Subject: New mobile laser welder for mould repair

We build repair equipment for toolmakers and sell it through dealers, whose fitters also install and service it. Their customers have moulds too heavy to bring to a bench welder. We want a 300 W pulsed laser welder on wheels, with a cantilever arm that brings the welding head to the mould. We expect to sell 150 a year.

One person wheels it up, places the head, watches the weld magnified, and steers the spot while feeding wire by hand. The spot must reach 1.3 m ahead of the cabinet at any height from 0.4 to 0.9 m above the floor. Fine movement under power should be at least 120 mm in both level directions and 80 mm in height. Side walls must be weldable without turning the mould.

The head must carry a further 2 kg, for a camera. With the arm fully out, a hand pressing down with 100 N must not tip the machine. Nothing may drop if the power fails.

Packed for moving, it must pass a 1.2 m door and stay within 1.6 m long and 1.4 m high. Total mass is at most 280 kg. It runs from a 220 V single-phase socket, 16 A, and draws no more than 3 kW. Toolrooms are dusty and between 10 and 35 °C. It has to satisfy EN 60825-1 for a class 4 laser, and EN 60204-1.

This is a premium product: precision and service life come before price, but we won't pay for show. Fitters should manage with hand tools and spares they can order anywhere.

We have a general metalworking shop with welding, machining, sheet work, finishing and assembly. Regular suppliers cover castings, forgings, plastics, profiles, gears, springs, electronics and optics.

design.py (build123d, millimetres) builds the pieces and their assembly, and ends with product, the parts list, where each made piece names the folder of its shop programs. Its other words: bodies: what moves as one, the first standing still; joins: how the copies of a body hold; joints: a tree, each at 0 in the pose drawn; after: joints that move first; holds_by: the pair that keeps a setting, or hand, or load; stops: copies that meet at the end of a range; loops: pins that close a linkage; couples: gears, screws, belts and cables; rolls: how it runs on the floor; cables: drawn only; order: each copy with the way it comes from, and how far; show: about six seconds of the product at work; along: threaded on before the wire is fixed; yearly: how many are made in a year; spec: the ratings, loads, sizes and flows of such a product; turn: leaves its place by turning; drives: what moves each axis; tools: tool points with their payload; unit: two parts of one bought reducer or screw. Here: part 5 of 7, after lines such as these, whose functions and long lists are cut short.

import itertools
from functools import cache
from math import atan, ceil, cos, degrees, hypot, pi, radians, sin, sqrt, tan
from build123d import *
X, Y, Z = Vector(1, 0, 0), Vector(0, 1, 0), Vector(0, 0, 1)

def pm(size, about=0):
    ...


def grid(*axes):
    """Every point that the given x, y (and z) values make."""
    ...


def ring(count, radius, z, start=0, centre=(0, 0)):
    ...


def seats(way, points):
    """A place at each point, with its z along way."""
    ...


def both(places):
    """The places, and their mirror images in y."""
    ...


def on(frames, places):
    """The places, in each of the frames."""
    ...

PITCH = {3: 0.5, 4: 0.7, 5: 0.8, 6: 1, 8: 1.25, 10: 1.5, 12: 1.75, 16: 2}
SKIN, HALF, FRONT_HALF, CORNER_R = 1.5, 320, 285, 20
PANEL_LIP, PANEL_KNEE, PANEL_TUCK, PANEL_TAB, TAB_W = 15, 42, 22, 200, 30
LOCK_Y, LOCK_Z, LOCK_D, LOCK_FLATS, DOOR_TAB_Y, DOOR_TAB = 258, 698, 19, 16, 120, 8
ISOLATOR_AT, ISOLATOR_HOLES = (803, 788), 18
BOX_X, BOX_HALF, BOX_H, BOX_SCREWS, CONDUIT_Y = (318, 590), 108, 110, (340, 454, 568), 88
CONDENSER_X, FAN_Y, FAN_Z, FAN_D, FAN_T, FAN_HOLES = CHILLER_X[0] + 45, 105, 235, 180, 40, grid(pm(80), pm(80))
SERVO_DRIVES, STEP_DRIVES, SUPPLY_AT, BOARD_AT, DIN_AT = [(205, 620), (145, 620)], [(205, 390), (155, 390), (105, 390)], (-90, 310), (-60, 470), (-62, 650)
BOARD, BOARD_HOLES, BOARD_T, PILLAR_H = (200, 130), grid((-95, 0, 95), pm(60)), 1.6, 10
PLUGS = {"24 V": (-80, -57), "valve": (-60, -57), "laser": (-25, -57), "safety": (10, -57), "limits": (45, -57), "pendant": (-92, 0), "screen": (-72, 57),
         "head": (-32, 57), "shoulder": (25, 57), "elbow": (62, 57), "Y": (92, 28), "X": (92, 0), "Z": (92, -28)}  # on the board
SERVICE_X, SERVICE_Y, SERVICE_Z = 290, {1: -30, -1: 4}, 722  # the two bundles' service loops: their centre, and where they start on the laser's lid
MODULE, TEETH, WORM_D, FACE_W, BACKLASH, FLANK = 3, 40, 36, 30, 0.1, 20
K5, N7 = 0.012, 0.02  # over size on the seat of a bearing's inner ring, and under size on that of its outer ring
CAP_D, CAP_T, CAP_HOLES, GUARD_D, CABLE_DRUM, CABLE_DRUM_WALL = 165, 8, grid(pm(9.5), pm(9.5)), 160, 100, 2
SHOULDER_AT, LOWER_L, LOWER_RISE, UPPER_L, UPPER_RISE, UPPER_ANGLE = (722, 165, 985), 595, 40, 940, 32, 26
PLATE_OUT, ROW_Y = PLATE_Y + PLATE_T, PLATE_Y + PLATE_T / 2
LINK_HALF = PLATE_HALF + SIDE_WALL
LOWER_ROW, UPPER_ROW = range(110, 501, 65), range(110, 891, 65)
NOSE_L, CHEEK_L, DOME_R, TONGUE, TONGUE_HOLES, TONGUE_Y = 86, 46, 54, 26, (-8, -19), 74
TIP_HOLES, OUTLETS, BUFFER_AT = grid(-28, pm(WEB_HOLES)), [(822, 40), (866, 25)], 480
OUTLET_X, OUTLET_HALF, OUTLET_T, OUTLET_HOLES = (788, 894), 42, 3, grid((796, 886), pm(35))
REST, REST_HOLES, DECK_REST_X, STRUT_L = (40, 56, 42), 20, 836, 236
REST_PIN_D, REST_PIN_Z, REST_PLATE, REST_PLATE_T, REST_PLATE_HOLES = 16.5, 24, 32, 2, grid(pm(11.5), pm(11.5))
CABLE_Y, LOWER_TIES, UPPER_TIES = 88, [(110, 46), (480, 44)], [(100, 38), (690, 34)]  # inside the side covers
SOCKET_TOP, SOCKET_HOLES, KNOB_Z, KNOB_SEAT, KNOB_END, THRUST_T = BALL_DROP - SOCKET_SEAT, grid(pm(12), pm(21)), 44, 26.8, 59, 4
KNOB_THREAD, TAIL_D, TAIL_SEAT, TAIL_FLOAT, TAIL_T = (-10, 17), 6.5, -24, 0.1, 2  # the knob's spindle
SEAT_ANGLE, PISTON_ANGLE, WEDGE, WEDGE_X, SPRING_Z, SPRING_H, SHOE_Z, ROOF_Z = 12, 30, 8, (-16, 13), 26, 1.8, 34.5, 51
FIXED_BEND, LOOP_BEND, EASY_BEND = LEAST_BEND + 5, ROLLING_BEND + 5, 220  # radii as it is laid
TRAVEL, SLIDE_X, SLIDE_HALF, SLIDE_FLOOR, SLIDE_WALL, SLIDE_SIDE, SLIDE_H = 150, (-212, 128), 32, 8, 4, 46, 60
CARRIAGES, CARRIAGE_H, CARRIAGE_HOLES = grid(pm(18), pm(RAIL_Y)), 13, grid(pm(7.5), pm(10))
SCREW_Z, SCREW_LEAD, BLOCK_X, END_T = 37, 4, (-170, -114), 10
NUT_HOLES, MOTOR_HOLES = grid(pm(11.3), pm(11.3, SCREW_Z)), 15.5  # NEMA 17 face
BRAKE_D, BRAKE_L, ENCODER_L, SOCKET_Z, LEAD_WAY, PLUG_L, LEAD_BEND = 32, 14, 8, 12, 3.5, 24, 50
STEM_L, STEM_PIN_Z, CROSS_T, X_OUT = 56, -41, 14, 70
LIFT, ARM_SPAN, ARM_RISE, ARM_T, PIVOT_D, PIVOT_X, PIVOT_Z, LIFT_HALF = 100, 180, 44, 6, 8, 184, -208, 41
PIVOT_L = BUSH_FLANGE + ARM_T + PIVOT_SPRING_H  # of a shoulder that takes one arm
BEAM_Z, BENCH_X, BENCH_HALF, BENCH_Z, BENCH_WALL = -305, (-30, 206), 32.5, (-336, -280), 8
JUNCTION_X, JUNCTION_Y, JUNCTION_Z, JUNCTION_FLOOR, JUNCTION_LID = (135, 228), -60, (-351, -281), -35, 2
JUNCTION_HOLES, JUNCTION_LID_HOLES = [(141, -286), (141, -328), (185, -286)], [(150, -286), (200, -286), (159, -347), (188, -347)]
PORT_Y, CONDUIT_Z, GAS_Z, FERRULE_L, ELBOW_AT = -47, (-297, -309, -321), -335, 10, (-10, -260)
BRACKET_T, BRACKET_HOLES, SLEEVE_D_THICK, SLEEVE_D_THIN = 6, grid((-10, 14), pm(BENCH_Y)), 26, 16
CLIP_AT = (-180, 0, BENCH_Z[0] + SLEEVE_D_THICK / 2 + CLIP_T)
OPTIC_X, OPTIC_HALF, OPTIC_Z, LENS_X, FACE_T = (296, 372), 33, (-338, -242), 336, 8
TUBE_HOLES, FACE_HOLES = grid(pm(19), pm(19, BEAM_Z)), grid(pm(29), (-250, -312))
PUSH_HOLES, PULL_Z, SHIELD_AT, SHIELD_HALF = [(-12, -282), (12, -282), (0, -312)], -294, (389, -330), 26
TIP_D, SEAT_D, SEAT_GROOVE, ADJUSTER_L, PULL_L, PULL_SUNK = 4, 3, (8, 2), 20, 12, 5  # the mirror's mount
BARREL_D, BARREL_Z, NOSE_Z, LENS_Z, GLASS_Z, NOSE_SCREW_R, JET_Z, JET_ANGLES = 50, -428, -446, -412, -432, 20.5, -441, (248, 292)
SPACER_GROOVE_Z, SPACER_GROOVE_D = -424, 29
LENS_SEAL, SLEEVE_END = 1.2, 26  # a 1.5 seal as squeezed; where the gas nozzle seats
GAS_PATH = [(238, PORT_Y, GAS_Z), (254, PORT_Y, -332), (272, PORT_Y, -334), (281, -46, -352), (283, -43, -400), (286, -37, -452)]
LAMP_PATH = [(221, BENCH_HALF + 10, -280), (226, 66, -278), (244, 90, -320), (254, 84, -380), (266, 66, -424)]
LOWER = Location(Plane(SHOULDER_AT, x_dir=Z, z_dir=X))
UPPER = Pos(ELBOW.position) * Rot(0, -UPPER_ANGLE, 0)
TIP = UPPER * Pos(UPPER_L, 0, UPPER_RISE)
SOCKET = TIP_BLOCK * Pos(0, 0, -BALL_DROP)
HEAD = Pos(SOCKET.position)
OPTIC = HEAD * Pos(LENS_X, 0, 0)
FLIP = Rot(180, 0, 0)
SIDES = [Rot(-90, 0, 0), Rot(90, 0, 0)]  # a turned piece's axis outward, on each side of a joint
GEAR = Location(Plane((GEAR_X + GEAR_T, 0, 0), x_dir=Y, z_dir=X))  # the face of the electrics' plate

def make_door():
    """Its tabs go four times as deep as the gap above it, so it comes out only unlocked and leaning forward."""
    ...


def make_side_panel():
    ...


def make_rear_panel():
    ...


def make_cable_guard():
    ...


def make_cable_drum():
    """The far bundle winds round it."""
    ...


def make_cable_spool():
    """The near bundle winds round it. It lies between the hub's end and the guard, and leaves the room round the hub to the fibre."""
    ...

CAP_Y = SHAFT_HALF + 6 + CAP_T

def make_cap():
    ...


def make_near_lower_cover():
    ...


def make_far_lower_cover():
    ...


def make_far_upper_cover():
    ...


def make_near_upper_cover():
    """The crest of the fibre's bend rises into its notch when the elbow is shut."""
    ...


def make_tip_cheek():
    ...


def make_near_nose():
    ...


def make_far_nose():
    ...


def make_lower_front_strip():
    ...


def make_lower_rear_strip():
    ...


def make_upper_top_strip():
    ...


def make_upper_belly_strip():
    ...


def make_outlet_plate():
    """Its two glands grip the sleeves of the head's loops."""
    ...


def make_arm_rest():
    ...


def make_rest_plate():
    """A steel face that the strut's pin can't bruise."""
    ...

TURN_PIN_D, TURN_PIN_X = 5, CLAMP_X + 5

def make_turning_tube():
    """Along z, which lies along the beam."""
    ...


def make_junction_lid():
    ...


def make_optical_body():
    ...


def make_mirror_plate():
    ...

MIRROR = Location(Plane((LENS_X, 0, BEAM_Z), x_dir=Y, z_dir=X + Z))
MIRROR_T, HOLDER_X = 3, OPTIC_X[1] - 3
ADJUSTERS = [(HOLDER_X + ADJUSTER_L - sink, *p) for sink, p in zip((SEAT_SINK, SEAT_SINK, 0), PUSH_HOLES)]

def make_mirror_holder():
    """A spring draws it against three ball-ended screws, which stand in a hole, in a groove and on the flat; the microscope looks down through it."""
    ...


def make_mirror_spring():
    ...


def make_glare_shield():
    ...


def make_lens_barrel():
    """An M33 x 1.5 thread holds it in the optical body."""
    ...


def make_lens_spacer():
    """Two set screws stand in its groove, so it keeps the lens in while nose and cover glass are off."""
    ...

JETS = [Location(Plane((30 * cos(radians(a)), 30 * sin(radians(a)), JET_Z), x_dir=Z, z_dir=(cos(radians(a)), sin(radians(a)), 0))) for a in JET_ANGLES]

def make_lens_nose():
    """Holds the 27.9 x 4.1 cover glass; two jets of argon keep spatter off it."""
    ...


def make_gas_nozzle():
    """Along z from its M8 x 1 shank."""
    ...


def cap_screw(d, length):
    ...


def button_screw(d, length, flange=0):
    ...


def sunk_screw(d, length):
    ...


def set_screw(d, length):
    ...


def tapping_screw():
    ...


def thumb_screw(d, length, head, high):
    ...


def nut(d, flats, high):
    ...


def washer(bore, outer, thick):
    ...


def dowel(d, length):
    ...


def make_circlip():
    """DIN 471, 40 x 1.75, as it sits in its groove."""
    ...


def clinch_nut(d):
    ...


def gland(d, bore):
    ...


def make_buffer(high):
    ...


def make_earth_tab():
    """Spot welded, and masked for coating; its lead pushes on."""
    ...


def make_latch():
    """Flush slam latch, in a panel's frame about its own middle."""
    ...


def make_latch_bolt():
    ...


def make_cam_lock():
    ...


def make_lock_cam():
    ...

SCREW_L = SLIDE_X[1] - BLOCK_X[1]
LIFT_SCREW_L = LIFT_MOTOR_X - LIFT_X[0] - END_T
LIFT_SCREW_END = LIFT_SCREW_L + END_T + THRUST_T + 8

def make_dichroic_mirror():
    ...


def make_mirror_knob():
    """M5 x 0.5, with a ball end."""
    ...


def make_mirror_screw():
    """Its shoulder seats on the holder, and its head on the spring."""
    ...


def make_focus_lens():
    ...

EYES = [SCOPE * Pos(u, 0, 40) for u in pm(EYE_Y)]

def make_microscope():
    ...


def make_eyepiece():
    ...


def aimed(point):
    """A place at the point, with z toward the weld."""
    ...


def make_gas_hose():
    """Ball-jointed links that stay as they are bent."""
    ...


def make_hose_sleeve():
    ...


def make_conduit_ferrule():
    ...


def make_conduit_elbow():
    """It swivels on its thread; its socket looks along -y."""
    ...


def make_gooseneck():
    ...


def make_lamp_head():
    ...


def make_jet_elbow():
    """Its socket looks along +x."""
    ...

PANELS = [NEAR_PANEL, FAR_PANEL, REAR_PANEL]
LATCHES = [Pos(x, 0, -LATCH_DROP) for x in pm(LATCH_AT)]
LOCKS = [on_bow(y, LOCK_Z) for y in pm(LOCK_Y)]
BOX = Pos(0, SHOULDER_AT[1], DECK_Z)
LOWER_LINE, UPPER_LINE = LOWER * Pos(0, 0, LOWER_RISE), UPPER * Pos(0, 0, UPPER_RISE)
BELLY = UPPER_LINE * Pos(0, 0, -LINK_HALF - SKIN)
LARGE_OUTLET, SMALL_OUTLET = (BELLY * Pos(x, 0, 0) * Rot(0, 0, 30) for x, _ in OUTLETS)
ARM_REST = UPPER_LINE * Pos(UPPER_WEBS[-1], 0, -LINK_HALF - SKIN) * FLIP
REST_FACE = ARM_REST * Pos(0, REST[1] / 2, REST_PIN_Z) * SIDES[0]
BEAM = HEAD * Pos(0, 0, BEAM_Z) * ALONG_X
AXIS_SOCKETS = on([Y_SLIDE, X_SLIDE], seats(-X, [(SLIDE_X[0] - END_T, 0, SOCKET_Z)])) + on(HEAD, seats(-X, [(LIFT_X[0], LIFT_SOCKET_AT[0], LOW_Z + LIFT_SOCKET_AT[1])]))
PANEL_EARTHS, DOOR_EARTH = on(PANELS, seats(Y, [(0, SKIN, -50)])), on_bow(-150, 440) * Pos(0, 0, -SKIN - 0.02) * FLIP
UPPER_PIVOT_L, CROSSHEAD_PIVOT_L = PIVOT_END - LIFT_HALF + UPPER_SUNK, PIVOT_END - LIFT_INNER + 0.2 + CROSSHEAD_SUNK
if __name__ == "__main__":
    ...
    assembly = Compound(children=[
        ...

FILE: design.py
        *[at * cap_screw(3, 30) for at in on(HEAD, seats(-Y, [(x, JUNCTION_Y + 4, z) for x, z in JUNCTION_HOLES]))],  # Junction screw
        *[at * make_conduit_ferrule() for at in on(HEAD, seats(X, grid(JUNCTION_X[1], PORT_Y, CONDUIT_Z)))],  # Conduit ferrule
        HEAD * make_junction_lid(),  # Junction lid-1
        *[at * button_screw(3, 8) for at in on(HEAD, seats(-Y, [(x, JUNCTION_Y - JUNCTION_LID, z) for x, z in JUNCTION_LID_HOLES]))],  # Junction lid screw
        HEAD * make_gas_hose(),  # Gas hose-1
        HEAD * aimed(GAS_PATH[-1]) * make_hose_sleeve(),  # Hose sleeve-1
        HEAD * aimed(GAS_PATH[-1]) * Pos(0, 0, SLEEVE_END) * make_gas_nozzle(),  # Gas nozzle-1
        HEAD * make_gooseneck(),  # Gooseneck-1
        HEAD * aimed(LAMP_PATH[-1]) * make_lamp_head(),  # Lamp head-1
        # Optical head
        HEAD * make_optical_body(),  # Optical body-1
        HEAD * seats(-X, [(OPTIC_X[0], *ELBOW_AT)])[0] * make_conduit_elbow(),  # Conduit elbow-1
        BEAM * make_turning_tube(),  # Turning tube-1
        *[at * cap_screw(4, 16) for at in on(HEAD, seats(-X, [(OPTIC_X[0] - 8, *p) for p in TUBE_HOLES]))],  # Tube screw
        HEAD * Pos(TURN_PIN_X, 0, BEAM_Z + 15) * dowel(5 + K5, 14),  # Turn pin-1
        HEAD * make_mirror_holder(),  # Mirror holder-1
        HEAD * MIRROR * make_dichroic_mirror(),  # Dichroic mirror-1
        HEAD * make_mirror_plate(),  # Mirror plate-1
        *[at * make_mirror_knob() for at in on(HEAD, seats(X, ADJUSTERS))],  # Mirror knob
        *[at * washer(5, 10, 3) for at in on(HEAD, seats(X, [(OPTIC_X[1] + FACE_T, *p) for p in PUSH_HOLES]))],  # Mirror lock nut
        HEAD * seats(X, [(OPTIC_X[1] + FACE_T - PULL_SUNK, 0, PULL_Z)])[0] * make_mirror_spring(),  # Mirror spring-1
        HEAD * seats(X, [(HOLDER_X + PULL_L, 0, PULL_Z)])[0] * make_mirror_screw(),  # Mirror screw-1
        *[at * cap_screw(3, 12) for at in on(HEAD, seats(X, [(OPTIC_X[1] + FACE_T - 3, *p) for p in FACE_HOLES]))],  # Mirror plate screw
        OPTIC * Pos(0, 0, OPTIC_Z[1] - 22) * dowel(34, 8),  # View shutter-1
        HEAD * make_microscope(),  # Microscope-1
        *[at * make_eyepiece() for at in on(HEAD, EYES)],  # Eyepiece
        *[at * washer(30, 37, 16) for at in on(HEAD, on(EYES, Pos(0, 0, 30)))],  # Dioptre ring
        *[at * set_screw(4, 12) for at in on(HEAD, both(seats(Y, [(LENS_X, 31.98, OPTIC_Z[1] - 7)])))],  # Microscope screw
        OPTIC * make_lens_barrel(),  # Lens barrel-1
        OPTIC * Pos(0, 0, LENS_Z) * make_focus_lens(),  # Focus lens-1
        OPTIC * make_lens_spacer(),  # Lens spacer-1
        *[at * set_screw(3, 10) for at in on(OPTIC, [seats(X * s, [(s * (SPACER_GROOVE_D / 2 + 10), 0, SPACER_GROOVE_Z)])[0] for s in pm(1)])],  # Spacer screw
        OPTIC * Pos(0, 0, GLASS_Z + (LENS_SEAL - 1.5) / 2) * washer(25, 30, 1.5),  # Glass seal-1
        OPTIC * Pos(0, 0, GLASS_Z - 4.1) * washer(0, 27.9, 4.1),  # Cover glass-1
        OPTIC * make_lens_nose(),  # Lens nose-1
        *[at * cap_screw(3, 20) for at in on(OPTIC, seats(-Z, ring(3, NOSE_SCREW_R, NOSE_Z + 4, 90)))],  # Nose screw
        *[at * make_jet_elbow() for at in on(OPTIC, JETS)],  # Jet elbow
        HEAD * make_glare_shield(),  # Glare shield-1
        *[at * thumb_screw(4, 10, 15, 8) for at in on(HEAD, both(seats(Y, [(SHIELD_AT[0], SHIELD_HALF + SKIN, SHIELD_AT[1])])))],  # Shield screw
        BEAM * Pos(0, 0, BENCH_X[1] - 1.85) * make_circlip(),  # Tube circlip-1
        # Link covers
        LOWER_LINE * make_near_lower_cover(),  # Near lower cover-1
        LOWER_LINE * make_far_lower_cover(),  # Far lower cover-1
        LOWER_LINE * Pos(LOWER_L, 0, 0) * make_near_nose(),  # Near nose-1
        LOWER_LINE * Pos(LOWER_L, 0, 0) * make_far_nose(),  # Far nose-1
        *[at * tapping_screw() for at in on(LOWER_LINE, seats(-Z, [(LOWER_L + x, y, -LINK_HALF) for x, y in grid(TONGUE_HOLES, pm(TONGUE_Y))]))],  # Dome screw
        LOWER_LINE * Pos(0, 0, LINK_HALF) * make_lower_front_strip(),  # Lower front strip-1
        LOWER_LINE * Pos(BUFFER_AT, 0, LINK_HALF + SKIN) * make_buffer(20),  # Elbow buffer-1
        LOWER_LINE * Pos(BUFFER_AT, 0, LINK_HALF) * FLIP * nut(6, 10, 5.2),  # Buffer nut-2
        LOWER_LINE * Pos(0, 0, -LINK_HALF - SKIN) * make_lower_rear_strip(),  # Lower rear strip-1
        *[at * button_screw(4, 12) for at in on(LOWER_LINE, on([Pos(), FLIP], seats(Z, grid(LOWER_ROW, pm(ROW_Y), LINK_HALF + SKIN))))],  # Strip screw
        UPPER_LINE * make_near_upper_cover(),  # Near upper cover-1
        UPPER_LINE * make_far_upper_cover(),  # Far upper cover-1
        *[at * make_tip_cheek() for at in [TIP, TIP * FLIP]],  # Tip cheek
        *[at * tapping_screw() for at in on(TIP, on([Pos(), FLIP], seats(Z, grid(TONGUE_HOLES, pm(TONGUE_Y), LINK_HALF))))],  # Dome screw
        UPPER_LINE * Pos(0, 0, LINK_HALF) * make_upper_top_strip(),  # Upper top strip-1
        BELLY * make_upper_belly_strip(),  # Upper belly strip-1
        *[at * clinch_nut(4) for at in on(BELLY, seats(Z, [(*p, SKIN) for p in OUTLET_HOLES]))],  # Outlet nut
        BELLY * make_outlet_plate(),  # Outlet plate-1
        *[at * cap_screw(4, 10) for at in on(BELLY, seats(-Z, [(*p, -OUTLET_T) for p in OUTLET_HOLES]))],  # Outlet screw
        LARGE_OUTLET * Pos(0, 0, -OUTLET_T) * FLIP * gland(40, SLEEVE_D_THICK),  # Large gland-1
        LARGE_OUTLET * nut(40, 46, 5),  # Large gland nut-1
        SMALL_OUTLET * gland(25, 16),  # Small gland-1
        SMALL_OUTLET * Pos(0, 0, -OUTLET_T) * FLIP * nut(25, 30, 4),  # Small gland nut-1
        *[at * button_screw(4, 12) for at in on(UPPER_LINE, on([Pos(), FLIP], seats(Z, grid(UPPER_ROW, pm(ROW_Y), LINK_HALF + SKIN))))],  # Strip screw
        ARM_REST * make_arm_rest(),  # Arm rest-1
        *[at * cap_screw(5, 20) for at in on(ARM_REST, seats(Z, grid(0, pm(REST_HOLES), 10)))],  # Arm rest screw
        REST_FACE * make_rest_plate(),  # Rest plate-1
        *[at * button_screw(3, 8) for at in on(REST_FACE, seats(Z, [(*p, REST_PLATE_T) for p in REST_PLATE_HOLES]))],  # Rest plate screw
        *[at * make_cable_drum() for at in [LOWER * SIDES[1], UPPER * SIDES[0]]],  # Cable drum
        *[at * make_cable_spool() for at in [LOWER * SIDES[0], UPPER * SIDES[1]]],  # Cable spool
        *[at * make_cable_guard() for at in on([LOWER, UPPER], SIDES)],  # Cable guard
        *[at * make_cap() for at in on([LOWER, UPPER], SIDES)],  # Cap
        *[at * sunk_screw(5, 25) for at in on([LOWER, UPPER], on(SIDES, seats(Z, [(*p, CAP_Y - 0.1) for p in CAP_HOLES])))],  # Cap screw
        # Door and panels
        Pos() * make_door(),  # Door-1
        DOOR_EARTH * make_earth_tab(),  # Earth tab-8
        *[at * make_cam_lock() for at in LOCKS],  # Cam lock
        *[at * nut(19, 22, 3) for at in on(LOCKS, Pos(0, 0, -SKIN - 0.05) * FLIP)],  # Lock nut
        *[at * make_lock_cam() for at in LOCKS],  # Lock cam
        *[at * button_screw(4, 6, 12) for at in on(LOCKS, Pos(0, 0, -15) * FLIP)],  # Cam screw
        *[at * make_side_panel() for at in [PANELS[0], PANELS[1]]],  # Side panel
        PANEL_EARTHS[0] * make_earth_tab(),  # Earth tab-9
        *[at * make_latch() for at in on(PANELS, LATCHES)],  # Latch
        *[at * make_latch_bolt() for at in on(PANELS, LATCHES)],  # Latch bolt
        PANEL_EARTHS[1] * make_earth_tab(),  # Earth tab-10
        PANELS[2] * make_rear_panel(),  # Rear panel-1
        PANEL_EARTHS[2] * make_earth_tab(),  # Earth tab-11
    ])


# ======== The product

STEEL, SHEET, ZINC_SHEET = "mild steel S235", "steel DC01", "galvanised steel DX51D"
ALU, ALU_SHEET, PROFILE = "aluminium 6061-T6", "aluminium 5052-H32", "aluminium 6063-T6"
WHITE, ORANGE, COAL, BLACK, SILVER = "#e4e5e1 paint", "#d4571c paint", "#1a1b1d paint", "#1d1e20 anodised", "anodised aluminium"
UP, DOWN, FRONT, BACK, FAR, NEAR = Z, -Z, X, -X, Y, -Y
ALONG, ABOVE, SOCKET_UP = Plane(UPPER).x_dir, Plane(UPPER).z_dir, Plane(SOCKET).z_dir


def made(material, finish, threads=()):
    return {"material": material, "finish": finish} | ({"threads": threads} if threads else {})


def standard(name):
    return {"bought": name}


def bought(name, material, finish, grams, threads=()):
    return {"bought": name, "material": material, "finish": finish, "grams": grams} | ({"threads": threads} if threads else {})


def thread(outside, d, pitch, start, end):
    return {"male": outside, "d": d, "pitch": pitch, "from": start, "to": end}


def male(d, pitch, z0, z1):
    return [thread(True, d, pitch, (0, 0, z0), (0, 0, z1))]


def female(d, pitch, z0, z1):
    return [thread(False, d, pitch, (0, 0, z0), (0, 0, z1))]

def tapped(d, points, depth):
    return [thread(False, d, PITCH[d], (x, y, z), (x, y, z - depth)) for x, y, z in points]


def copies(*names):
    """Spells out runs of copies: "Sill-1..2" is Sill-1 and Sill-2."""
    runs = [(name, *numbers.split("..")) for name, _, numbers in (n.rpartition("-") for n in names)]
    return [f"{name}-{k}" for name, *ends in runs for k in range(int(ends[0]), int(ends[-1]) + 1)]


def joined(kind, first, *others):
    return [[other, first, kind] for other in copies(*others)]


def paired(kind, firsts, seconds):
    return [[a, b, kind] for a, b in zip(copies(firsts), copies(seconds))]


def put(way, travel, *names, **how):
    moves = {} if "path" in how else {"from": way, "travel": travel}
    return {"put": list(names) if names[0][0] == "@" else copies(*names), **moves, **how}


def group(name, *steps):
    return {"group": name, "steps": list(steps)}


def out(place, local=Z):
    """A direction of a place, as the product sees it."""
    return (Location((0, 0, 0), place.orientation) * Pos(local)).position


def swung(panel, foot):
    """A panel leaves by leaning out about its tabs, and is then lifted from their slots."""
    return {"turn": {"at": (panel * Pos(0, PANEL_TUCK, foot)).position, "axis": out(panel, X), "angle": 8}, "path": [out(panel, -Y) * 0.5, Z * 8, out(panel, -Y) * 60]}


def hinge(name, fixed, moving, at, axis, span=None, **more):
    return {"name": name, "type": "hinge", "on": fixed, "moves": moving, "at": Vector(at), "axis": axis, **({"range": span} if span else {}), **more}


def slide(name, fixed, moving, at, axis, span):
    return {"name": name, "type": "slide", "on": fixed, "moves": moving, "at": Vector(at), "axis": axis, "range": span}


def argon(place, start, end, bore):
    return {"of": "argon", "bar": 0.5, "in": (place * Pos(0, 0, start)).position, "out": (place * Pos(0, 0, end)).position, "bore": bore}


def head(*point):
    return HEAD.position + Vector(point)


CASTOR_PLATE_UNIT = "heavy low swivel castor with brake, 50 x 32 nylon, 150 kg"
WHEEL_CENTRE_UNIT = "wheel 200 x 45, grey rubber on a ribbed centre, two ball bearings, bore 20, 250 kg"
MAIN_CONE_UNIT = "taper roller bearing 32008, 40 x 68 x 19"
WORM_WHEEL_UNIT = "throated worm wheel, module 3, 40 teeth, for a right-hand single start of 36 pitch diameter, 126 x 30, spun-cast CuSn12Ni, bore 42 H7 with keyway"
WORM_CONE_UNIT = "taper roller bearing 32005, 25 x 47 x 15"
GEARBOX_UNIT = "AC servo 230 V 400 W 1.27 N m 3000 rpm with spring brake and 17-bit absolute encoder, on a planetary gearbox 60, 50 to 1, 40 N m"
HINGE_LEAF_UNIT = "butt hinge 54 x 54, black zinc"
CHILLER_BASE_UNIT = "water chiller 0.6 hp, 230 V 700 W, two circuits, with flow, pressure and temperature switches"
RAIL_UNIT = "profile rail miniature 12, 225 long, with two carriages of 2.84 kN, 3.92 kN static"
FIXED_BEARING_OUTER_RING_UNIT = "ball bearing 6000-2RS, 10 x 26 x 8"
BALL_SCREW_UNIT = "ball screw and nut 12 x 4, thread 242 long, 8.8 kN"
SLIDE_MOTOR_UNIT = "NEMA stepper motor 17, 42 x 40, shaft 5, 0.42 N m, 24 V 1.7 A, with 0.14 N m spring brake and 1000-line encoder"
SLIDE_SWITCH_UNIT = "inductive limit switch M5, 1.5 mm range on any metal, 24 V, PNP, normally closed"
SLIDE_SWITCH_NUT_UNIT = "panel nut M5 x 0.5"
AXIS_PLUG_UNIT = "keyed push-pull plug and socket, 14 poles, 3 A, M12 x 1"
FLOATING_BEARING_OUTER_RING_UNIT = "ball bearing 608-2RS, 8 x 22 x 7"
MICROSCOPE_UNIT = "binocular microscope, 45 degree tubes, 10x eyepieces with crosshair"
COLLIMATOR_UNIT = "QBH collimator f 60, 300 W, with zoom expander on a rack and pinion, and geared stepper 12 V 60 mA, 0.03 N m"
GAS_HOSE_UNIT = "jointed coolant hose 1/4 inch, M10 x 1, with push-in tail"
GOOSENECK_UNIT = "gooseneck LED lamp 24 V 3 W, M8 stem"
LIFT_MOTOR_UNIT = "lead screw stepper motor 17 x 60, Tr8 x 2, 0.65 N m, 24 V 2 A, with 1000-line encoder"
LIFT_BEARING_OUTER_RING_UNIT = "ball bearing 625-2RS, 5 x 16 x 5"
LIFT_THRUST_WASHER_UNIT = "needle thrust bearing AXK 0515 with two washers, 5 x 15 x 4, 4.7 kN"
LOWER_PIVOT_UNIT = "shoulder screw 8 x 7.6, M5, class 12.9, low head, ordered to length"
PIVOT_BUSH_UNIT = "flanged plain bush 8 x 10 x 6.5, flange 15 x 1, self-lubricating polymer"
TOUCHSCREEN_UNIT = "touchscreen 7 inch, 24 V 6 W, RS-485"
LATCH_UNIT = "flush slam latch 40 x 54, snap-in"
PIECES = {
    "Floor": made(STEEL, WHITE), "Sill": made(STEEL, WHITE), "Axle sleeve": made(STEEL, WHITE), "Floor rail": made(STEEL, WHITE), "Post": made(STEEL, WHITE),
    "Shelf rail": made(STEEL, WHITE), "Top rail": made(STEEL, WHITE), "Cross rail": made(STEEL, WHITE), "Shoulder plate": made(STEEL, WHITE),
    "Eye pad": made(STEEL, WHITE), "Arch wall": made(SHEET, WHITE), "Wheel arch": made(SHEET, WHITE), "Near cheek": made(SHEET, WHITE), "Far cheek": made(SHEET, WHITE),
    "Side post": made(SHEET, WHITE), "Rear wall": made(SHEET, WHITE), "Rear sill": made(STEEL, WHITE), "Lintel": made(SHEET, WHITE), "Band": made(SHEET, ORANGE),
    "Band ledge": made(SHEET, ORANGE), "Brow": made(SHEET, WHITE), "Deck": made(SHEET, WHITE), "Cable tray": made(SHEET, WHITE), "Recess": made(SHEET, COAL),
    "Box wall": made(SHEET, WHITE), "Stub axle": made("steel C45", "zinc steel"), "Handle bar": made(STEEL, COAL), "Handle post": made(ALU, ORANGE),
    "Riser": made(ALU, SILVER), "Worm housing": made(ALU, SILVER), "Output shaft": made("alloy steel 42CrMo4", "ground steel"),
    "Worm wheel": bought(WORM_WHEEL_UNIT, "phosphor bronze", "bronze", 2800), "Cover shim": made("stainless steel 304", "stainless steel"), "Bearing cover": made(ALU, SILVER),
    "Worm": made("alloy steel 42CrMo4", "ground steel"), "End cover": made(ALU, SILVER), "Motor flange": made(ALU, SILVER),
    "Input sleeve": made("steel C45", "blackened steel"), "Deck rest": made(ALU, SILVER), "Box lid": made(SHEET, WHITE), "Lid": made(SHEET, WHITE),
    "Holster": made(SHEET, WHITE), "Pendant face": made(ALU, BLACK), "Pendant case": made(ALU, BLACK), "Shelf": made(ZINC_SHEET, "zinc steel"),
    "Gear plate": made(ZINC_SHEET, "zinc steel"), "Control board": made("FR4", "green plastic"), "Lower plate": made(ALU, SILVER), "Hub": made("steel C45", "zinc steel"),
    "Web": made(ALU, SILVER), "Upper plate": made(ALU, SILVER), "Tip block": made(ALU, SILVER), "Ball socket": made("alloy steel 42CrMo4", "blackened steel"),
    "Ball stud": made("alloy steel 42CrMo4", "blackened steel"), "Clamp piston": made("phosphor bronze", "bronze"),
    "Clamp shoe": made("alloy steel 42CrMo4", "blackened steel"),
    "Clamp wedge": made("phosphor bronze", "bronze", [thread(False, 8, 1, (KNOB_THREAD[0] + 1, 0, KNOB_Z), (WEDGE_X[1], 0, KNOB_Z))]),
    "Clamp knob": made("alloy steel 42CrMo4", "blackened steel", male(8, 1, *KNOB_THREAD)), "Clamp roof": made("alloy steel 42CrMo4", "blackened steel"),
    "Slide base": made(ALU, BLACK), "Slide table": made(ALU, BLACK), "Motor block": made(ALU, BLACK), "Bearing end": made(ALU, BLACK), "Motor end": made(ALU, BLACK),
    "Slide cover": made(ALU_SHEET, BLACK), "Cross plate": made(ALU, BLACK), "Stem flange": made(ALU, BLACK), "Lift saddle": made(ALU, BLACK),
    "Beam housing": made(ALU, BLACK), "Turn clamp": made(ALU, BLACK), "Optical body": made(ALU, BLACK), "Turning tube": made(ALU, BLACK),
    "Mirror holder": made(ALU, BLACK), "Mirror plate": made(ALU, BLACK, [thread(False, 5, 0.5, (OPTIC_X[1], *p), (OPTIC_X[1] + FACE_T, *p)) for p in PUSH_HOLES]),
    "Lens barrel": made(ALU, BLACK), "Lens spacer": made(ALU, BLACK), "Lens nose": made(ALU, BLACK),
    "Glare shield": made(ALU_SHEET, BLACK), "Junction box": made(ALU, BLACK), "Gas nozzle": made("brass C360", "brass"), "Lift motor plate": made(ALU, BLACK),
    "Crosshead": made(ALU, BLACK), "Lift end": made(ALU, BLACK), "Lift base": made(ALU, BLACK), "Inner arm": made(ALU, BLACK),
    "Arm spacer": made("phosphor bronze", "bronze"), "Outer arm": made(ALU, BLACK), "Near lower cover": made(PROFILE, WHITE), "Far lower cover": made(PROFILE, WHITE),
    "Near nose": made("PA12", WHITE), "Far nose": made("PA12", WHITE), "Lower front strip": made(ALU_SHEET, WHITE), "Lower rear strip": made(ALU_SHEET, WHITE),
    "Near upper cover": made(PROFILE, WHITE), "Far upper cover": made(PROFILE, WHITE), "Tip cheek": made("PA12", WHITE), "Upper top strip": made(ALU_SHEET, WHITE),
    "Upper belly strip": made(ALU_SHEET, WHITE), "Arm rest": made(ALU, SILVER), "Cable drum": made(PROFILE, BLACK), "Cable guard": made("acetal (POM)", "#17181a plastic"),
    "Cap": made(ALU, ORANGE), "Console base": made(STEEL, ORANGE), "Console shell": made(SHEET, ORANGE), "Console side": made(SHEET, ORANGE), "Door": made(SHEET, WHITE),
    "Exhaust duct": made(ZINC_SHEET, "zinc steel"), "Junction lid": made(ALU_SHEET, BLACK), "Harness bracket": made(ALU, BLACK), "Outlet plate": made(ALU_SHEET, WHITE),
    "Console cover": made(SHEET, WHITE), "Adjuster plate": made(ALU_SHEET, BLACK), "Rest plate": made("stainless steel 304", "stainless steel"),
    "Mirror spring": made("stainless steel 304", "stainless steel"),
    "Side panel": made(SHEET, WHITE), "Rear panel": made(SHEET, WHITE),
    "Castor nut": standard("CLINCH M6"), "Holster nut": standard("CLINCH M4"), "Hinge nut": standard("CLINCH M4"), "Box nut": standard("CLINCH M4"),
    "Castor screw": standard("ISO4762 M6x10"), "Axle nut": standard("ISO7040 M16"), "Axle screw": standard("ISO7380 M8x16"), "Handle screw": standard("ISO4762 M5x10"),
    "Foot pin": standard("ISO2338 8x20"), "Cover screw": standard("ISO4762 M4x16"), "Trip pin": standard("ISO2338 8x8"), "End cover screw": standard("ISO10642 M5x16"),
    "Gearbox screw": standard("ISO4762 M5x80"), "Foot bolt": standard("ISO4762 M10x45"), "Deck rest screw": standard("ISO4762 M5x10"),
    "Buffer nut": standard("ISO4032 M6"), "Box screw": standard("ISO7380 M4x6"), "Lid nut": standard("CLINCH M4"), "Hinge screw": standard("ISO7380 M4x8"),
    "Holster screw": standard("ISO7380 M4x6"), "Joystick screw": standard("ISO7380 M3x6"), "Pendant screw": standard("ISO7380 M3x8"),
    "Isolator screw": standard("ISO7380 M4x12"), "Chiller screw": standard("ISO4762 M6x16"), "Shelf nut": standard("CLINCH M6"), "Laser screw": standard("ISO4762 M6x10"),
    "Shelf screw": standard("ISO4762 M6x16"), "Gear plate nut": standard("CLINCH M4"), "Pillar": standard("STANDOFF M3x12"), "Gear plate screw": standard("ISO7380 M5x12"),
    "Drive screw": standard("ISO7380 M4x8"), "DIN rail screw": standard("ISO7380 M4x6"), "Earth screw": standard("ISO4762 M4x8"), "Board screw": standard("ISO7380 M3x6"),
    "Hub screw": standard("ISO4762 M8x16"), "Web screw": standard("ISO4762 M8x25"), "Elbow pin": standard("ISO2338 8x20"), "Elbow screw": standard("ISO4762 M8x25"),
    "Tip screw": standard("ISO4762 M8x25"), "Knob screw": standard("ISO7380 M4x10"), "Socket screw": standard("ISO4762 M5x25"), "Rail screw": standard("ISO4762 M3x10"),
    "Carriage screw": standard("ISO7380 M3x6"), "Screw lock nut": standard("ISO4035 M10x1"), "Slide motor screw": standard("ISO4762 M3x8"),
    "Rear stop": standard("ISO2338 6x12"), "Block screw": standard("ISO10642 M4x16"), "Ball nut screw": standard("ISO4762 M4x16"), "Front stop": standard("ISO2338 6x24"),
    "End screw": standard("ISO7380 M4x16"), "Slide cover screw": standard("ISO7380 M3x8"), "Table screw": standard("ISO4762 M5x35"),
    "Stem flange screw": standard("ISO10642 M5x16"), "Saddle screw": standard("ISO10642 M5x12"), "Clamp mount screw": standard("ISO4762 M4x40"),
    "Tube screw": standard("ISO4762 M4x16"), "Mirror plate screw": standard("ISO4762 M3x12"),
    "Microscope screw": standard("ISO4026 M4x12"), "Nose screw": standard("ISO4762 M3x20"), "Collimator screw": standard("ISO4762 M3x12"),
    "Branch screw": standard("ISO4762 M3x30"), "Terminal screw": standard("ISO4762 M3x20"), "Junction screw": standard("ISO4762 M3x30"),
    "Lift motor screw": standard("ISO4762 M3x10"), "Lift nut screw": standard("ISO7380 M3x10"), "Lift thrust nut": standard("ISO7040 M5"),
    "Lift plate screw": standard("ISO10642 M4x12"), "Bench screw": standard("ISO4762 M4x12"), "Slot pin": standard("ISO2338 8x14"),
    "Dome screw": standard("TAPPING 2.9x9.5"), "Strip screw": standard("ISO7380 M4x12"), "Arm rest screw": standard("ISO4762 M5x20"),
    "Cap screw": standard("ISO10642 M5x25"), "Console screw": standard("ISO7380 M4x6"),
    "Duct screw": standard("ISO7380 M4x10"), "Spacer screw": standard("ISO4026 M3x10"), "Junction lid screw": standard("ISO7380 M3x8"),
    "Console nut": standard("CLINCH M4"), "Console cover screw": standard("ISO7380 M4x6"), "Grease plug": standard("ISO4026 M6x8"), "Wall screw": standard("ISO7380 M3x4"),
    "Rest plate screw": standard("ISO7380 M3x8"), "Adjuster screw": standard("ISO7380 M3x8"),
    "Bracket screw": standard("ISO7380 M4x16"), "Harness clip screw": standard("ISO7380 M5x8"), "Outlet nut": standard("CLINCH M4"), "Outlet screw": standard("ISO4762 M4x10"),
    "Retractor screw": standard("ISO4762 M5x30"),
    "Earth tab": bought("weld-on earth tab 6.3 x 0.8", "mild steel S235", "tin", 0.9),
    "Frame nut": bought("blind rivet nut M6, countersunk head, sheet 1.5-4.5, steel", "steel", "zinc steel", 4, female(6, 1, -4.2, -11.2)) | {"set": True},
    "Post nut": bought("blind rivet nut M5, countersunk head, sheet 1.5-4.5, steel", "steel", "zinc steel", 2, female(5, 0.8, -4.2, -10)) | {"set": True},
    "Console grommet": bought("rubber grommet, bore 36", "rubber", "black rubber", 7),
    "Castor plate": bought(CASTOR_PLATE_UNIT, "steel", "zinc steel", 110),
    "Castor fork": bought(CASTOR_PLATE_UNIT, "steel", COAL, 165),
    "Castor wheel": bought(CASTOR_PLATE_UNIT, "PA6", "#202022 plastic", 72),
    "Wheel centre": bought(WHEEL_CENTRE_UNIT, "PA6", "#5f636a plastic", 750),
    "Tyre": bought(WHEEL_CENTRE_UNIT, "rubber", "#73777c plastic", 520),
    "Axle washer": bought("large washer ISO 7093 M8", "steel", "zinc steel", 6),
    "Wheel key": bought("parallel key DIN 6885 A 12 x 8 x 32", "steel C45", "steel", 22),
    "Main cone": bought(MAIN_CONE_UNIT, "bearing steel 100Cr6", "ground steel", 180),
    "Main cup": bought(MAIN_CONE_UNIT, "bearing steel 100Cr6", "ground steel", 90),
    "Main seal": bought("rotary shaft seal 40 x 62 x 7, type A, nbr", "rubber", "black rubber", 27),
    "Worm cone": bought(WORM_CONE_UNIT, "bearing steel 100Cr6", "ground steel", 74),
    "Worm cup": bought(WORM_CONE_UNIT, "bearing steel 100Cr6", "ground steel", 36),
    "Worm shim": bought("shim ring 37 x 47 x 0.5, steel, DIN 988", "steel", "steel", 2.6),
    "Worm key": bought("parallel key DIN 6885 A 5 x 5 x 20", "steel C45", "steel", 4),
    "Worm seal": bought("rotary shaft seal 25 x 40 x 7, type A, nbr", "rubber", "black rubber", 11),
    "Gearbox": bought(GEARBOX_UNIT, "steel", "#9a9da1 paint", 1250),
    "Gearbox shaft": bought(GEARBOX_UNIT, "steel", "ground steel", 75),
    "Servo motor": bought(GEARBOX_UNIT, "steel", COAL, 1150),
    "Servo brake": bought(GEARBOX_UNIT, "steel", "aluminium", 450),
    "Servo encoder": bought(GEARBOX_UNIT, "PA6", "#b3261e plastic", 90),
    "Rest screw": bought("knurled thumb screw M6 x 16 with nylon locking patch", "stainless steel 304", "stainless steel", 14, male(6, 1, 0, -16)),
    "Edge guard": bought("rubber edge channel for 1.5 mm sheet, cut to length", "rubber", "black rubber", 2),
    "Shoulder buffer": bought("rubber buffer 22 x 14, M6 stud", "rubber", "black rubber", 12, male(6, 1, 0, -12)),
    "Transport strut": bought("turnbuckle strut M10, 236 between its pins", "stainless steel 304", "stainless steel", 360),
    "Hinge leaf": bought(HINGE_LEAF_UNIT, "zinc", COAL, 35),
    "Hinge flap": bought(HINGE_LEAF_UNIT, "zinc", COAL, 35),
    "Pendant button": bought("panel push button 16 mm, momentary, flush, 24 V 2 A", "stainless steel 304", "stainless steel", 14, male(16, 1, 0, -14)),
    "Switch nut": bought("panel nut M16 x 1", "brass", "nickel", 2.7, female(16, 1, 0, 3)),
    "Joystick": bought("Hall joystick, three axes and two buttons, 5 V", "PA6", "#17181a plastic", 140),
    "Cord gland": bought("cable gland M16", "PA6", "#151515 plastic", 9, male(16, 1.5, 0, -8)),
    "Isolator": bought("isolator switch 32 A 400 V, 2-pole, for panel mounting", "PA6", "#2a2a2c plastic", 170, tapped(4, grid(pm(ISOLATOR_HOLES), pm(ISOLATOR_HOLES), -SKIN), 12)),
    "Isolator plate": bought("isolator front plate 66 x 66, yellow", "PA6", "#e0b51e plastic", 30),
    "Isolator knob": bought("isolator knob 58, red, lockable", "PA6", "#b01c1c plastic", 25),
    "Chiller display": bought("chiller temperature controller, 230 V, for a panel", "ABS", "#1b1b1d plastic", 180),
    "Mains gland": bought("cable gland M20", "PA6", "#151515 plastic", 14, male(20, 1.5, 0, -8)),
    "Mains gland nut": bought("panel nut M20 x 1.5", "brass", "nickel", 7.3, female(20, 1.5, 0, 4)),
    "Argon valve": bought("argon solenoid valve 24 V 5 W with flow regulator and bulkhead nipple", "brass", "brass", 260, male(12, 1, 0, 10)),
    "Drain cock": bought("bulkhead drain cock M12 x 1", "PA6", "#151515 plastic", 10, male(12, 1, 0, -12)),
    "Interlock socket": bought("circular socket GX12, 4 pins, for the room interlock", "zinc", "nickel", 9, male(12, 1, 0, -12)),
    "Port nut": bought("panel nut M12 x 1", "brass", "nickel", 2.6, female(12, 1, 0, 3)),
    "Chiller base": bought(CHILLER_BASE_UNIT, "steel", "zinc steel", 6700),
    "Condenser": bought(CHILLER_BASE_UNIT, "aluminium", "aluminium", 4200),
    "Chiller fan": bought(CHILLER_BASE_UNIT, "PA6", "#1b1b1d plastic", 900, tapped(4, [(*p, FAN_T) for p in FAN_HOLES], 12)),
    "Compressor": bought(CHILLER_BASE_UNIT, "steel", COAL, 9000),
    "Tank": bought(CHILLER_BASE_UNIT, "HDPE", "#e4e6e0 plastic", 12000),
    "Pump": bought(CHILLER_BASE_UNIT, "stainless steel 304", "stainless steel", 3800),
    "Water filter": bought(CHILLER_BASE_UNIT, "PP", "#2f62b5 plastic", 900),
    "Laser source": bought("pulsed fibre laser 300 W, 1080 nm, 230 V 1400 W, water cooled, with red pilot beam, 0-10 V set-point, 24 V gate, enable and status lines, and interlock; its QBH fibre comes in a bend-limiting sleeve", "aluminium", "#2b2d31 paint", 30000),
    "Gear plate grommet": bought("rubber grommet, bore 46", "rubber", "black rubber", 9),
    "Servo drive": bought("AC servo drive 230 V 400 W, 2.8 A rated 8.4 A peak, with brake and alarm outputs, RS-485 and safe torque off", "ABS", "#30343a plastic", 900),
    "Stepper driver": bought("closed-loop stepper driver 24 V 3 A, with brake and alarm outputs", "aluminium", COAL, 280),
    "Power supply": bought("enclosed power supply 230 V to 24 V 350 W, 14.6 A", "aluminium", "aluminium", 760),
    "DIN rail": bought("top-hat rail EN 60715, 35 x 7.5 x 336", "steel", "zinc steel", 112),
    "Breaker": bought("circuit breaker C16, 2-pole, 230 V", "PA6", "#c9cbc8 plastic", 240),
    "Contactor": bought("contactor 25 A 230 V, three poles, coil 24 V, with mirror contact", "PA6", "#c9cbc8 plastic", 330),
    "Safety relay": bought("safety relay, two channels, monitored reset, three safety contacts and a signal contact, 24 V", "PA6", "#e0b51e plastic", 190),
    "Mains filter": bought("mains filter 250 V 20 A", "PA6", "#c9cbc8 plastic", 420),
    "Terminal block": bought("terminal blocks 4 mm2, 32 A, nine ways", "PA6", "#c9cbc8 plastic", 90),
    "Fuse terminals": bought("fuse terminal blocks 24 V, six ways, 5 x 20 fuses of 2 and 4 A", "PA6", "#c9cbc8 plastic", 90),
    "Earth lug": bought("crimp ring terminal M4 for 2.5 mm2", "copper", "tin", 1),
    "Earth lock washer": bought("toothed lock washer DIN 6797 A 4.3", "spring steel", "zinc steel", 0.2),
    "Hub key": bought("parallel key DIN 6885 A 10 x 8 x 36", "steel C45", "steel", 21),
    "Joint switch": bought("inductive limit switch M8, 1.5 mm range, 24 V, PNP, normally closed", "stainless steel 304", "stainless steel", 12, male(8, 1, 0, 28)),
    "Joint switch nut": bought("panel nut M8 x 1", "brass", "nickel", 3.1, female(8, 1, 0, 4)),
    "Cable tie": bought("cable tie 4.8 on a mount with M4 steel stud", "PA6", "#151515 plastic", 3, male(4, 0.7, 0, -8)),
    "Disc spring": bought("disc spring 31.5 x 16.3 x 1.75 to DIN 2093, pressed flat, 5000 N", "spring steel", "blackened steel", 7.84),
    "Knob bearing": bought("needle thrust bearing AXK 0821 with two washers, 8 x 21 x 4", "bearing steel 100Cr6", "ground steel", 7),
    "Knob washer": bought("hardened washer 4.3 x 13 x 2", "steel C45", "blackened steel", 1.9),
    "Rail": bought(RAIL_UNIT, "bearing steel", "ground steel", 146),
    "Carriage": bought(RAIL_UNIT, "bearing steel", "ground steel", 34, tapped(3, [(*p, CARRIAGE_H) for p in CARRIAGE_HOLES], 4)),
    "Fixed bearing outer ring": bought(FIXED_BEARING_OUTER_RING_UNIT, "bearing steel 100Cr6", "ground steel", 13),
    "Fixed bearing inner ring": bought(FIXED_BEARING_OUTER_RING_UNIT, "bearing steel 100Cr6", "ground steel", 6),
    "Retainer screw": bought("flanged button screw ISO 7380-2 M4 x 6", "steel", "blackened steel", 1, male(4, 0.7, 0, -6)),
    "Ball screw": bought(BALL_SCREW_UNIT, "bearing steel", "bright steel", 230, male(12, SCREW_LEAD, 0, SCREW_L) + male(10, 1, -26, -16)),
    "Coupling": bought("clamp coupling 20 x 23, bores 5 and 8, 1 N m", "aluminium", "aluminium", 15),
    "Slide motor": bought(SLIDE_MOTOR_UNIT, "steel", COAL, 280, tapped(3, grid(pm(MOTOR_HOLES), pm(MOTOR_HOLES), 0), 5)),
    "Slide motor shaft": bought(SLIDE_MOTOR_UNIT, "steel", "ground steel", 8),
    "Slide brake": bought(SLIDE_MOTOR_UNIT, "steel", "blackened steel", 60),
    "Slide encoder": bought(SLIDE_MOTOR_UNIT, "PA6", "#17181a plastic", 10),
    "Axis socket": bought(AXIS_PLUG_UNIT, "brass", "nickel", 5, male(12, 1, 0, -7)),
    "Axis plug": bought(AXIS_PLUG_UNIT, "brass", "#1d1e20 paint", 14),
    "Slide switch": bought(SLIDE_SWITCH_UNIT, "stainless steel 304", "stainless steel", 4, male(5, 0.5, 0, 23)),
    "Slide switch nut": bought(SLIDE_SWITCH_NUT_UNIT, "brass", "nickel", 0.5, female(5, 0.5, 0, 1.8)),
    "Ball nut": bought(BALL_SCREW_UNIT, "bearing steel", "grey steel", 137, female(12, SCREW_LEAD, -30, 10)),
    "Floating bearing outer ring": bought(FLOATING_BEARING_OUTER_RING_UNIT, "bearing steel 100Cr6", "ground steel", 8.5),
    "Floating bearing inner ring": bought(FLOATING_BEARING_OUTER_RING_UNIT, "bearing steel 100Cr6", "ground steel", 3.5),
    "Cable bush": bought("push-in cable bush for a hole of 10 mm", "PA6", "#151515 plastic", 0.4),
    "Stem pin": bought("grooved pin ISO 8740, 6 x 28", "steel", "steel", 6),
    "Turn stop": bought("hardened dowel pin ISO 8734, 5 x 18", "bearing steel 100Cr6", "ground steel", 2.8),
    "Quick dial": bought("rotary quick-setting display 52 mm, 5 V", "aluminium", COAL, 60, male(16, 1.5, 0, -9)),
    "Turn pin": bought("hardened dowel pin ISO 8734, 5 x 14", "bearing steel 100Cr6", "ground steel", 2.2),
    "Dichroic mirror": bought("dichroic mirror 44 x 34 x 3, reflects 1080 nm at 45 degrees", "glass", "clear", 10),
    "Mirror knob": bought("knurled adjusting screw M5 x 0.5 x 20 with ball end", "steel", "blackened steel", 11, male(5, 0.5, 0, TIP_D / 2 - ADJUSTER_L)),
    "Mirror lock nut": bought("knurled lock nut M5 x 0.5", "brass", "brass", 1.5, female(5, 0.5, 0, 3)),
    "Mirror screw": bought("shoulder screw 5 x 12, M4, low head", "stainless steel 304", "stainless steel", 4, male(4, 0.7, -PULL_L, -PULL_L - 7)),
    "View shutter": bought("liquid-crystal shutter 34 mm with infrared filter and a signal that it is dark, 12 V", "glass", "#20402c plastic", 14),
    "Microscope": bought(MICROSCOPE_UNIT, "aluminium", "#c4c4c0 paint", 620),
    "Eyepiece": bought(MICROSCOPE_UNIT, "aluminium", COAL, 130),
    "Dioptre ring": bought(MICROSCOPE_UNIT, "aluminium", "#c4c4c0 paint", 15),
    "Focus lens": bought("focusing lens 30 mm, f 150, fused silica", "glass", "clear", 13),
    "Glass seal": bought("flat seal 30 x 25 x 1.5, silicone", "silicone", "#b5452f plastic", 0.4),
    "Cover glass": bought("cover glass 27.9 x 4.1, fused silica", "glass", "clear", 6),
    "Jet elbow": bought("push-in elbow M5 for 6 mm tube", "brass", "nickel", 8, male(5, 0.8, 0, -5)),
    "Shield screw": bought("knurled thumb screw M4 x 10", "stainless steel 304", "stainless steel", 7, male(4, 0.7, 0, -10)),
    "Tube circlip": bought("external circlip DIN 471 40 x 1.75", "spring steel", "blackened steel", 6) | {"flexible": True},
    "Turn clamp screw": bought("knurled thumb screw M6 x 50", "steel", "blackened steel", 35, male(6, 1, 0, -50)),
    "Collimator": bought(COLLIMATOR_UNIT, "aluminium", "aluminium", 330),
    "Expander cell": bought(COLLIMATOR_UNIT, "aluminium", "blackened steel", 42),
    "Spot pinion": bought(COLLIMATOR_UNIT, "brass", "brass", 5),
    "Fibre plug": bought(COLLIMATOR_UNIT, "stainless steel 304", "stainless steel", 170),
    "Spot adjuster": bought(COLLIMATOR_UNIT, "aluminium", COAL, 52, male(12, 1, 0, -8)),
    "Argon branch": bought("push-in branch, one inlet and three outlets for 6 mm tube, 10 bar", "PBT", "#1b1b1d plastic", 14),
    "Head terminals": bought("spring terminal strip, fourteen ways, 0.5 mm2, 4 A", "PA6", "#c9cbc8 plastic", 8),
    "Junction bush": bought("push-in cable bush for a hole of 20 mm", "PA6", "#151515 plastic", 1.6),
    "Conduit ferrule": bought("end fitting M10 x 1 for 9 mm metal conduit", "brass", "nickel", 5, male(10, 1, 0, -7)),
    "Conduit elbow": bought("swivel elbow M10 x 1 for 9 mm metal conduit", "brass", "nickel", 14, male(10, 1, 0, -7)),
    "Harness clip": bought("rubber-lined P-clip 26 x 15 to DIN 3016", "stainless steel 304", "blackened steel", 14),
    "Sleeve clip": bought("rubber-lined P-clip 16 x 15 to DIN 3016", "stainless steel 304", "blackened steel", 10),
    "Flush pull": bought("flush pull 94 x 34, snap-in", "ABS", "#b4b6b8 plastic", 9),
    "Gas hose": bought(GAS_HOSE_UNIT, "acetal (POM)", "#2c35a8 plastic", 35, [thread(True, 10, 1, (JUNCTION_X[1], PORT_Y, GAS_Z), (JUNCTION_X[1] - 8, PORT_Y, GAS_Z))]),
    "Hose sleeve": bought(GAS_HOSE_UNIT, "acetal (POM)", "#cfd3a0 plastic", 4, female(8, 1, SLEEVE_END, 10)),
    "Gooseneck": bought(GOOSENECK_UNIT, "steel", "chrome", 60, [thread(True, 8, 1.25, (LAMP_PATH[0][0], BENCH_HALF, LAMP_PATH[0][2]), (LAMP_PATH[0][0], BENCH_HALF - 8, LAMP_PATH[0][2]))]),
    "Lamp head": bought(GOOSENECK_UNIT, "aluminium", "aluminium", 70),
    "Lift bush": bought("push-in cable bush for a hole of 8 mm", "PA6", "#151515 plastic", 0.3),
    "Lead bush": bought("push-in cable bush for a hole of 6 mm", "PA6", "#151515 plastic", 0.2),
    "Lift motor": bought(LIFT_MOTOR_UNIT, "steel", COAL, 460, tapped(3, grid(pm(MOTOR_HOLES), pm(MOTOR_HOLES), 0), 5)),
    "Lift screw": bought(LIFT_MOTOR_UNIT, "steel", "bright steel", 50, male(8, 2, 2, LIFT_SCREW_L - 0.2) + male(5, 0.8, LIFT_SCREW_END - 10, LIFT_SCREW_END)),
    "Lift encoder": bought(LIFT_MOTOR_UNIT, "PA6", "#17181a plastic", 20),
    "Lift switch": bought(SLIDE_SWITCH_UNIT, "stainless steel 304", "stainless steel", 4, male(5, 0.5, 0, 23)),
    "Lift switch nut": bought(SLIDE_SWITCH_NUT_UNIT, "brass", "nickel", 0.5, female(5, 0.5, 0, 1.8)),
    "Lift nut": bought(LIFT_MOTOR_UNIT, "brass", "brass", 14, female(8, 2, -11.5, 3.5)),
    "Lift bearing outer ring": bought(LIFT_BEARING_OUTER_RING_UNIT, "bearing steel 100Cr6", "ground steel", 3.5),
    "Lift bearing inner ring": bought(LIFT_BEARING_OUTER_RING_UNIT, "bearing steel 100Cr6", "ground steel", 1.5),
    "Lift thrust washer": bought(LIFT_THRUST_WASHER_UNIT, "bearing steel 100Cr6", "ground steel", 1.2),
    "Lift thrust race": bought(LIFT_THRUST_WASHER_UNIT, "bearing steel 100Cr6", "ground steel", 2.4),
    "Pivot bush": bought(PIVOT_BUSH_UNIT, "PA6-GF30", "#3a3c40 plastic", 0.4),
    "Slot roller": bought(PIVOT_BUSH_UNIT, "PA6-GF30", "#3a3c40 plastic", 0.4),
    "Pivot washer": bought("plain thrust washer 8.2 x 15 x 1, self-lubricating polymer", "PA6-GF30", "#3a3c40 plastic", 0.2),
    "Pivot spring": bought("disc spring 16 x 8.2 x 0.4 to DIN 2093, 0.9 free, 140 N at 0.6", "spring steel", "blackened steel", 0.46),
    "Lower pivot": bought(LOWER_PIVOT_UNIT, "alloy steel 42CrMo4", "bright steel", 6.6, male(5, 0.8, -PIVOT_L, -PIVOT_L - 7)),
    "Upper pivot": bought("shoulder screw 8 x 17.6, M5, class 12.9, low head, ordered to length", "alloy steel 42CrMo4", "bright steel", 10.3, male(5, 0.8, -UPPER_PIVOT_L, -UPPER_PIVOT_L - 5.5)),
    "Middle pivot": bought(LOWER_PIVOT_UNIT, "alloy steel 42CrMo4", "bright steel", 6.3, male(5, 0.8, -PIVOT_L, -PIVOT_L - 5.5)),
    "Crosshead pivot": bought("shoulder screw 8 x 31.6, M5, class 12.9, low head, ordered to length", "alloy steel 42CrMo4", "bright steel", 16.1, male(5, 0.8, -CROSSHEAD_PIVOT_L, -CROSSHEAD_PIVOT_L - 8)),
    "Elbow buffer": bought("rubber buffer 22 x 20, M6 stud", "rubber", "#d0d2d0 plastic", 15, male(6, 1, 0, -12)),
    "Large gland": bought("split cable gland M40, grips 19 to 28", "PA6", "#151515 plastic", 42, male(40, 1.5, 0, -8)),
    "Large gland nut": bought("panel nut M40 x 1.5", "PA6", "#151515 plastic", 4, female(40, 1.5, 0, 5)),
    "Small gland": bought("cable gland M25, grips 11 to 17", "PA6", "#151515 plastic", 19, male(25, 1.5, 0, -8)),
    "Small gland nut": bought("panel nut M25 x 1.5", "PA6", "#151515 plastic", 2, female(25, 1.5, 0, 4)),
    "Deck guard": bought("rubber edge channel for 1.5 mm sheet, cut to length and closed to a ring", "rubber", "black rubber", 14),
    "Retractor": bought("spring retractor 50 x 18, 30 N, with 0.5 m of wire", "PA6", "#151515 plastic", 70),
    "Emergency stop": bought("emergency stop button 16 mm, 30 mm head, twist release, 2 NC, 250 V 5 A", "PA6", "#c0201a plastic", 22, male(16, 1, 0, -14)),
    "Key switch": bought("key switch 16 mm, off, on and a sprung reset position, 250 V 5 A", "zinc", "chrome", 35, male(16, 1, 0, -14)),
    "Emission lamp": bought("panel lamp 16 mm, white LED, 24 V 20 mA", "PA6", "#f2f2ea plastic", 12, male(16, 1, 0, -14)),
    "Sounder": bought("panel sounder 16 mm, 24 V 20 mA, 80 dB", "PA6", "#151515 plastic", 16, male(16, 1, 0, -14)),
    "Cord gland nut": bought("panel nut M16 x 1.5", "brass", "nickel", 4.7, female(16, 1.5, 0, 4)),
    "Touchscreen": bought(TOUCHSCREEN_UNIT, "ABS", "#26282b plastic", 520),
    "Screen glass": bought(TOUCHSCREEN_UNIT, "glass", "#aebbe0 plastic", 60),
    "Lifting eye": bought("eye bolt DIN 580 M12, 340 kg, stainless A2", "stainless steel 304", "stainless steel", 150, male(12, 1.75, 0, -18)),
    "Cam lock": bought("cam lock 19 x 13, keyed alike", "zinc", "chrome", 35, male(LOCK_D, 1, 0, -13) + tapped(4, [(0, 0, -15)], -9)),
    "Lock nut": bought("panel nut M19 x 1", "brass", "nickel", 3.3, female(19, 1, 0, 3)),
    "Lock cam": bought("cranked cam 56 for a cam lock", "steel", "zinc steel", 16),
    "Cam screw": bought("washer-head screw M4 x 6", "steel", "zinc steel", 1, male(4, 0.7, 0, -6)),
    "Latch": bought(LATCH_UNIT, "zinc", "#7c7f82 paint", 60),
    "Latch bolt": bought(LATCH_UNIT, "zinc", "#7c7f82 paint", 15),
    "Cable spool": made("acetal (POM)", "#17181a plastic"),
    "Fibre grommet": bought("rubber grommet, bore 36", "rubber", "black rubber", 7),
}
OPENING = 90 + UPPER_ANGLE
JOINT_PEAK = round(40 * TEETH * 0.45)  # the drive's current is limited to the gearbox's 40 N m; the worm stage passes 45 %
JOINT_RATED = 570  # what the bronze wheel's teeth bear for short moves
LIFT_RATED, LIFT_PEAK = (round(2 * pi * torque / 0.002 * 0.42 * ARM_RISE / ARM_SPAN) for torque in (0.4, 0.53))  # N m at speed, a lead of 2 at 42 %, the scissor shut
X_RANGE = [-TRAVEL / 2 - X_OUT, TRAVEL / 2 - X_OUT]


# ---- Cables; inside the cabinet and the links
def way(body, frame, *points):
    return [(body, (frame * Pos(p)).position) for p in points]


def laid(corners, *radii):
    """Straights from corner to corner, with an arc of each radius between them; every stop has its heading."""
    ways = [(b[1] - a[1]).normalized() for a, b in zip(corners, corners[1:])]
    stops = [(*corners[0], ways[0])]
    for (body, here), radius, come, go in zip(corners[1:], radii, ways, ways[1:]):
        turn = come.get_angle(go)
        back, steps = radius * tan(radians(turn) / 2), ceil(turn / 20)
        arc = Edge.make_tangent_arc(here - come * back, come, here + go * back)
        stops += [(body, arc.position_at(k / steps), arc.tangent_at(k / steps)) for k in range(steps + 1)]
    stops.append((*corners[-1], ways[-1]))
    return [stop for k, stop in enumerate(stops) if k == 0 or (stop[1] - stops[k - 1][1]).length > 1]


def cable(d, colour, start, shared=(), end=(), lane=(0, 0)):
    """From start to end; along the shared way it lies beside its neighbours, in its lane across and above the way's middle."""
    def headings(stops):
        chords = [b[1] - a[1] for a, b in zip(stops, stops[1:])]
        return [stop[2] if len(stop) > 2 else (a + b).normalized() for stop, a, b in zip(stops, chords[:1] + chords, chords + chords[-1:])]

    beside, above = [], Z
    for (body, p, *_), h in zip(shared, headings(shared)):
        above = (above - h * above.dot(h)).normalized()
        beside.append((body, p + above.cross(h) * lane[0] + above * lane[1]))
    stops = [*start, *beside, *end]
    return {"d": d, "finish": colour, "through": [[body, p, h] for (body, p, *_), h in zip(stops, headings(stops))]}


def cart(*points):
    return way("cart", Pos(), *points)


def gear(*points):
    return way("cart", GEAR, *points)


def plug(name):
    """A plug of the control board, on the electrics' plate."""
    return BOARD_AT[0] + PLUGS[name][0], BOARD_AT[1] + PLUGS[name][1], PILLAR_H + BOARD_T + 8


def bench(*points):
    return way("bench", HEAD, *points)


def tie(at, s):
    return at[0], CABLE_Y * s, at[1]


# The far (1) and the near bundle (-1), which keeps outside the fibre: from the arm's middle at the joints and along the lower link, and over the drum or spool
JOINT_LANE, LINK_LANE, DRUM_LANE = {1: 92, -1: 102}, {1: CABLE_Y, -1: 100}, {1: 16, -1: 9}


def round_drum(s, side, *angles):
    """Points of a bundle as it lies on its drum or spool, on this side of the link, by their angles from the link's x toward its z."""
    return [(x, JOINT_LANE[s] * side, z) for angle in angles for x, z, _ in ring(1, CABLE_DRUM / 2 + DRUM_LANE[s], 0, angle)]


def service_loop(s):
    """A U that lies over the laser, drawn back by its retractor. Its bend comes 114 forward to give the 228 that the drums wind on as the arm folds, and goes 40 back at full reach."""
    start, end = SERVICE_Y[s], SHOULDER_AT[1] + 57 * s
    radius, middle = (end - start) / 2, (start + end) / 2
    return [(SERVICE_X - radius * sin(radians(a)), middle - radius * cos(radians(a)), SERVICE_Z + 25 + a / 4) for a in range(0, 181, 45)]

def into_box(s):
    """Back over the laser's lid, round the service loop, and up through the deck."""
    loop = service_loop(s)
    y = loop[-1][1]
    return cart(*grid((660, 520), SERVICE_Y[s], SERVICE_Z), (390, SERVICE_Y[s], SERVICE_Z + 8), *loop, (380, y, 816), (465, y, 860))


def round_shoulder(s):
    """Out of the motor box and round the shoulder's drum, behind the cap; s is 1 on the far side."""
    return (way("cart", BOX, (530, 78 * s, 22), (600, CONDUIT_Y * s, 22), (670, 92 * s, 38), (738, JOINT_LANE[s] * s, 62))
            + way("lower link", LOWER, *round_drum(s, -s, 125, 80), tie(LOWER_TIES[0], -s)))


def up_the_arm(s):
    """Inside the side covers, round the elbow's drum, and on to the last window of the upper link."""
    return (into_box(s) + round_shoulder(s) + way("lower link", LOWER, *grid((200, 400), -LINK_LANE[s] * s, LOWER_TIES[1][1]), tie(LOWER_TIES[1], -s))
            + way("upper link", UPPER, *round_drum(s, s, 155, 118, 80), tie(UPPER_TIES[0], s), *grid((200, 600), CABLE_Y * s, UPPER_RISE), tie(UPPER_TIES[1], s)))


# The large gland's halves close round the thick sleeve once the fibre's plug is through the plate and the nut.
# From gland to clip the thick sleeve is long enough for a half turn of the head with slides and lift at their ends; it is a braid that takes the pull, and what it holds lies slack in it.
LOOP_DROP, LOOP_CORNERS = -135, bench((-110, 310, -315), (-290, 255, -480), (-272, 0, -338))
THICK_LOOP = laid(way("upper link", UPPER, *grid(OUTLETS[0][0], 0, (-12, LOOP_DROP))) + LOOP_CORNERS + bench(CLIP_AT), *[FIXED_BEND] * 4)
THIN_LOOP = (way("upper link", UPPER, *grid(OUTLETS[1][0], 0, (12, -30))) + way("cross", HEAD, (-84, 44, -70), (-62, 110, -175))
             + way("x body", HEAD, (-105, 146, -280), (-195, 146, -362), (-282, 90, -362), (-278, 22, -288), (-212, 0, -230)))
# The Y stepper's cable leaves the thin sleeve at its end, and hangs slack enough for the travel of both slides.
Y_LOOP = (way("x body", HEAD, (-222, -12, -240), (-140, -42, -240)) + way("cross", HEAD, (-48, -108, -280))
          + laid(way("ball", HEAD, (-36, -210, -258), (-34, -300, -200)) + way("ball", AXIS_SOCKETS[0], *grid(0, 0, (PLUG_L + LEAD_BEND + 4, PLUG_L))), LEAD_BEND, LEAD_BEND))
FAR_WAY = up_the_arm(1) + way("upper link", UPPER, (742, 80, 40), (782, 50, 42), (812, 15, 24)) + THICK_LOOP
NEAR_WAY = up_the_arm(-1) + way("upper link", UPPER, (805, -58, 46), (850, -18, 44)) + THIN_LOOP
